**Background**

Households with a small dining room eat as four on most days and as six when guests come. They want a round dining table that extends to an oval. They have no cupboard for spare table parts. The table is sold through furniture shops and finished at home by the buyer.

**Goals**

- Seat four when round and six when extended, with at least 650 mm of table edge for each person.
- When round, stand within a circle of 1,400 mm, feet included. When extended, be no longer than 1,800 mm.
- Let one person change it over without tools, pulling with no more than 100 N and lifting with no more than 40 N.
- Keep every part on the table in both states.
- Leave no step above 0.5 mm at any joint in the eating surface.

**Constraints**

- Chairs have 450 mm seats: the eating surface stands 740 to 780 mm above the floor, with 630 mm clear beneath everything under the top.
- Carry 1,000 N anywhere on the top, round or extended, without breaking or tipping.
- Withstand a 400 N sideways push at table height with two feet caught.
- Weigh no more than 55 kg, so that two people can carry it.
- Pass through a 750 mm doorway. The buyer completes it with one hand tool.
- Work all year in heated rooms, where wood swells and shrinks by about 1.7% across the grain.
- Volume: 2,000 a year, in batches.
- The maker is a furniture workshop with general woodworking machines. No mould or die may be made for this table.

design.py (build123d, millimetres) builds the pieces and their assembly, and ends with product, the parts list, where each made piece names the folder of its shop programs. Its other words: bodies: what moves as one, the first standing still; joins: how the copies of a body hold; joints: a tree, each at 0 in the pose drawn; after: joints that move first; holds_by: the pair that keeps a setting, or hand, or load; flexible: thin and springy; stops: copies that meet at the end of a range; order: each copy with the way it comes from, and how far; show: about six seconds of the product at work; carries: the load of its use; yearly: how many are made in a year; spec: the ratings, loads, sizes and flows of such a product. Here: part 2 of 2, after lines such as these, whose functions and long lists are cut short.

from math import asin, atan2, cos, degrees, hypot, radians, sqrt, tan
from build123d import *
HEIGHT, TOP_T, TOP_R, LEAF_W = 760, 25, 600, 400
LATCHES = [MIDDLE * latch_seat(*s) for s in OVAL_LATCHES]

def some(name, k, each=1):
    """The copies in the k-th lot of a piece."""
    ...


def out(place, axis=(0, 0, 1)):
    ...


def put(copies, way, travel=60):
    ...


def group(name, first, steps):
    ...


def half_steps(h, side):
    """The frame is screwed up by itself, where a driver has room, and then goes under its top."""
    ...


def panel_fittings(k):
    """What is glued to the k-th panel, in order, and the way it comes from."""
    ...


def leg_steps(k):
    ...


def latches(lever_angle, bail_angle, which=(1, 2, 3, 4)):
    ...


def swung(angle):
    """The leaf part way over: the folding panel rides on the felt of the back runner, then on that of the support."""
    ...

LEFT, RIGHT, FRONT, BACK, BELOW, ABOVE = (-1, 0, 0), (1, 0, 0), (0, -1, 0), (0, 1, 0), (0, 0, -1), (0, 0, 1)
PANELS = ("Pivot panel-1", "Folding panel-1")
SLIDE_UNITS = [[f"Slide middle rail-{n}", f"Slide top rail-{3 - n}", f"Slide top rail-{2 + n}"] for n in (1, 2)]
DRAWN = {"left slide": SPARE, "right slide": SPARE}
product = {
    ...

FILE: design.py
    "order": [
        *half_steps(0, "left"), *half_steps(1, "right"),
        *[group(f"runner {n}", f"Runner-{n}", [put([f"Runner pad-{n}"], ABOVE)]) for n in (1, 2)],
        *[group(f"rail {k + 1}", f"Cross rail-{k + 1}", [put(some("Bush", k), way)]) for k, way in enumerate((RIGHT, LEFT))],
        group("support", "Leaf support-1", [put(["Support pad-1"], ABOVE)]),
        *[group(f"panel {k + 1}", panel, [put(*fitting) for fitting in panel_fittings(k)]) for k, panel in enumerate(PANELS)],
        {"put": ["@panel 1"]}, put(some("Hinge fixed half", 0, 3) + some("Hinge link", 0, 3) + some("Hinge moving half", 0, 3), BACK), put(["@panel 2"], BACK),
        put(some("Pivot block", 0, 2), BELOW), put(some("Pivot screw", 0, 4), BELOW), put(["Pivot rod-1"], RIGHT, 480),
        put(["Spacer-1"], LEFT), put(["Spacer-2"], RIGHT), put(["@rail 1"], LEFT), put(["@rail 2"], RIGHT),
        put(["@support"], BELOW), put(some("Support screw", 0, 4), BELOW),
        *[step for k, way in enumerate((FRONT, BACK)) for step in (put(SLIDE_UNITS[k], BELOW, 100), put([f"@runner {k + 1}"], way, 300), put(some("Lug screw", k, 6), BELOW))],
        put(["@left half"], LEFT, 340), put(["@right half"], RIGHT, 340), put(some("Slide screw", 0, 16), BELOW, 100),
        put(some("Keeper", 0, 6), BELOW), put(some("Keeper screw", 0, 12), BELOW),
        *[{"put": [f"Latch {part}-{n}" for part in ("base", "lever", "bail")], "path": [out(p, (4, 0, 0)), [0, 0, -30]]} for n, p in enumerate(LATCHES, 1)],
        put(some("Latch screw", 0, 8), BELOW),
        *[step for k in range(4) for step in leg_steps(k)],
    ],
    "show": [
        {"move": latches(90, 76), "seconds": 0.4},
        {"move": latches(90, 90), "seconds": 0.1},
        {"move": latches(0, 20), "seconds": 0.4},
        {"move": DRAWN, "seconds": 0.5},
        *[{"move": swung(angle), "seconds": 0.15, "steady": True} for angle in range(10, 181, 10)],
        {"move": dict.fromkeys(DRAWN, -LEAF_W / 2), "seconds": 1.5},
        *[{"move": latches(*angles, (2, 3, 4)), "seconds": 0.25} for angles in ((90, 90), (90, 76), (0, 0))],
    ],
    "carries": [{"on": PANELS, "newtons": 1000}],
    "spec": {"size": [2 * TOP_R + LEAF_W, 2 * TOP_R, HEIGHT], "grams": 44000},
}
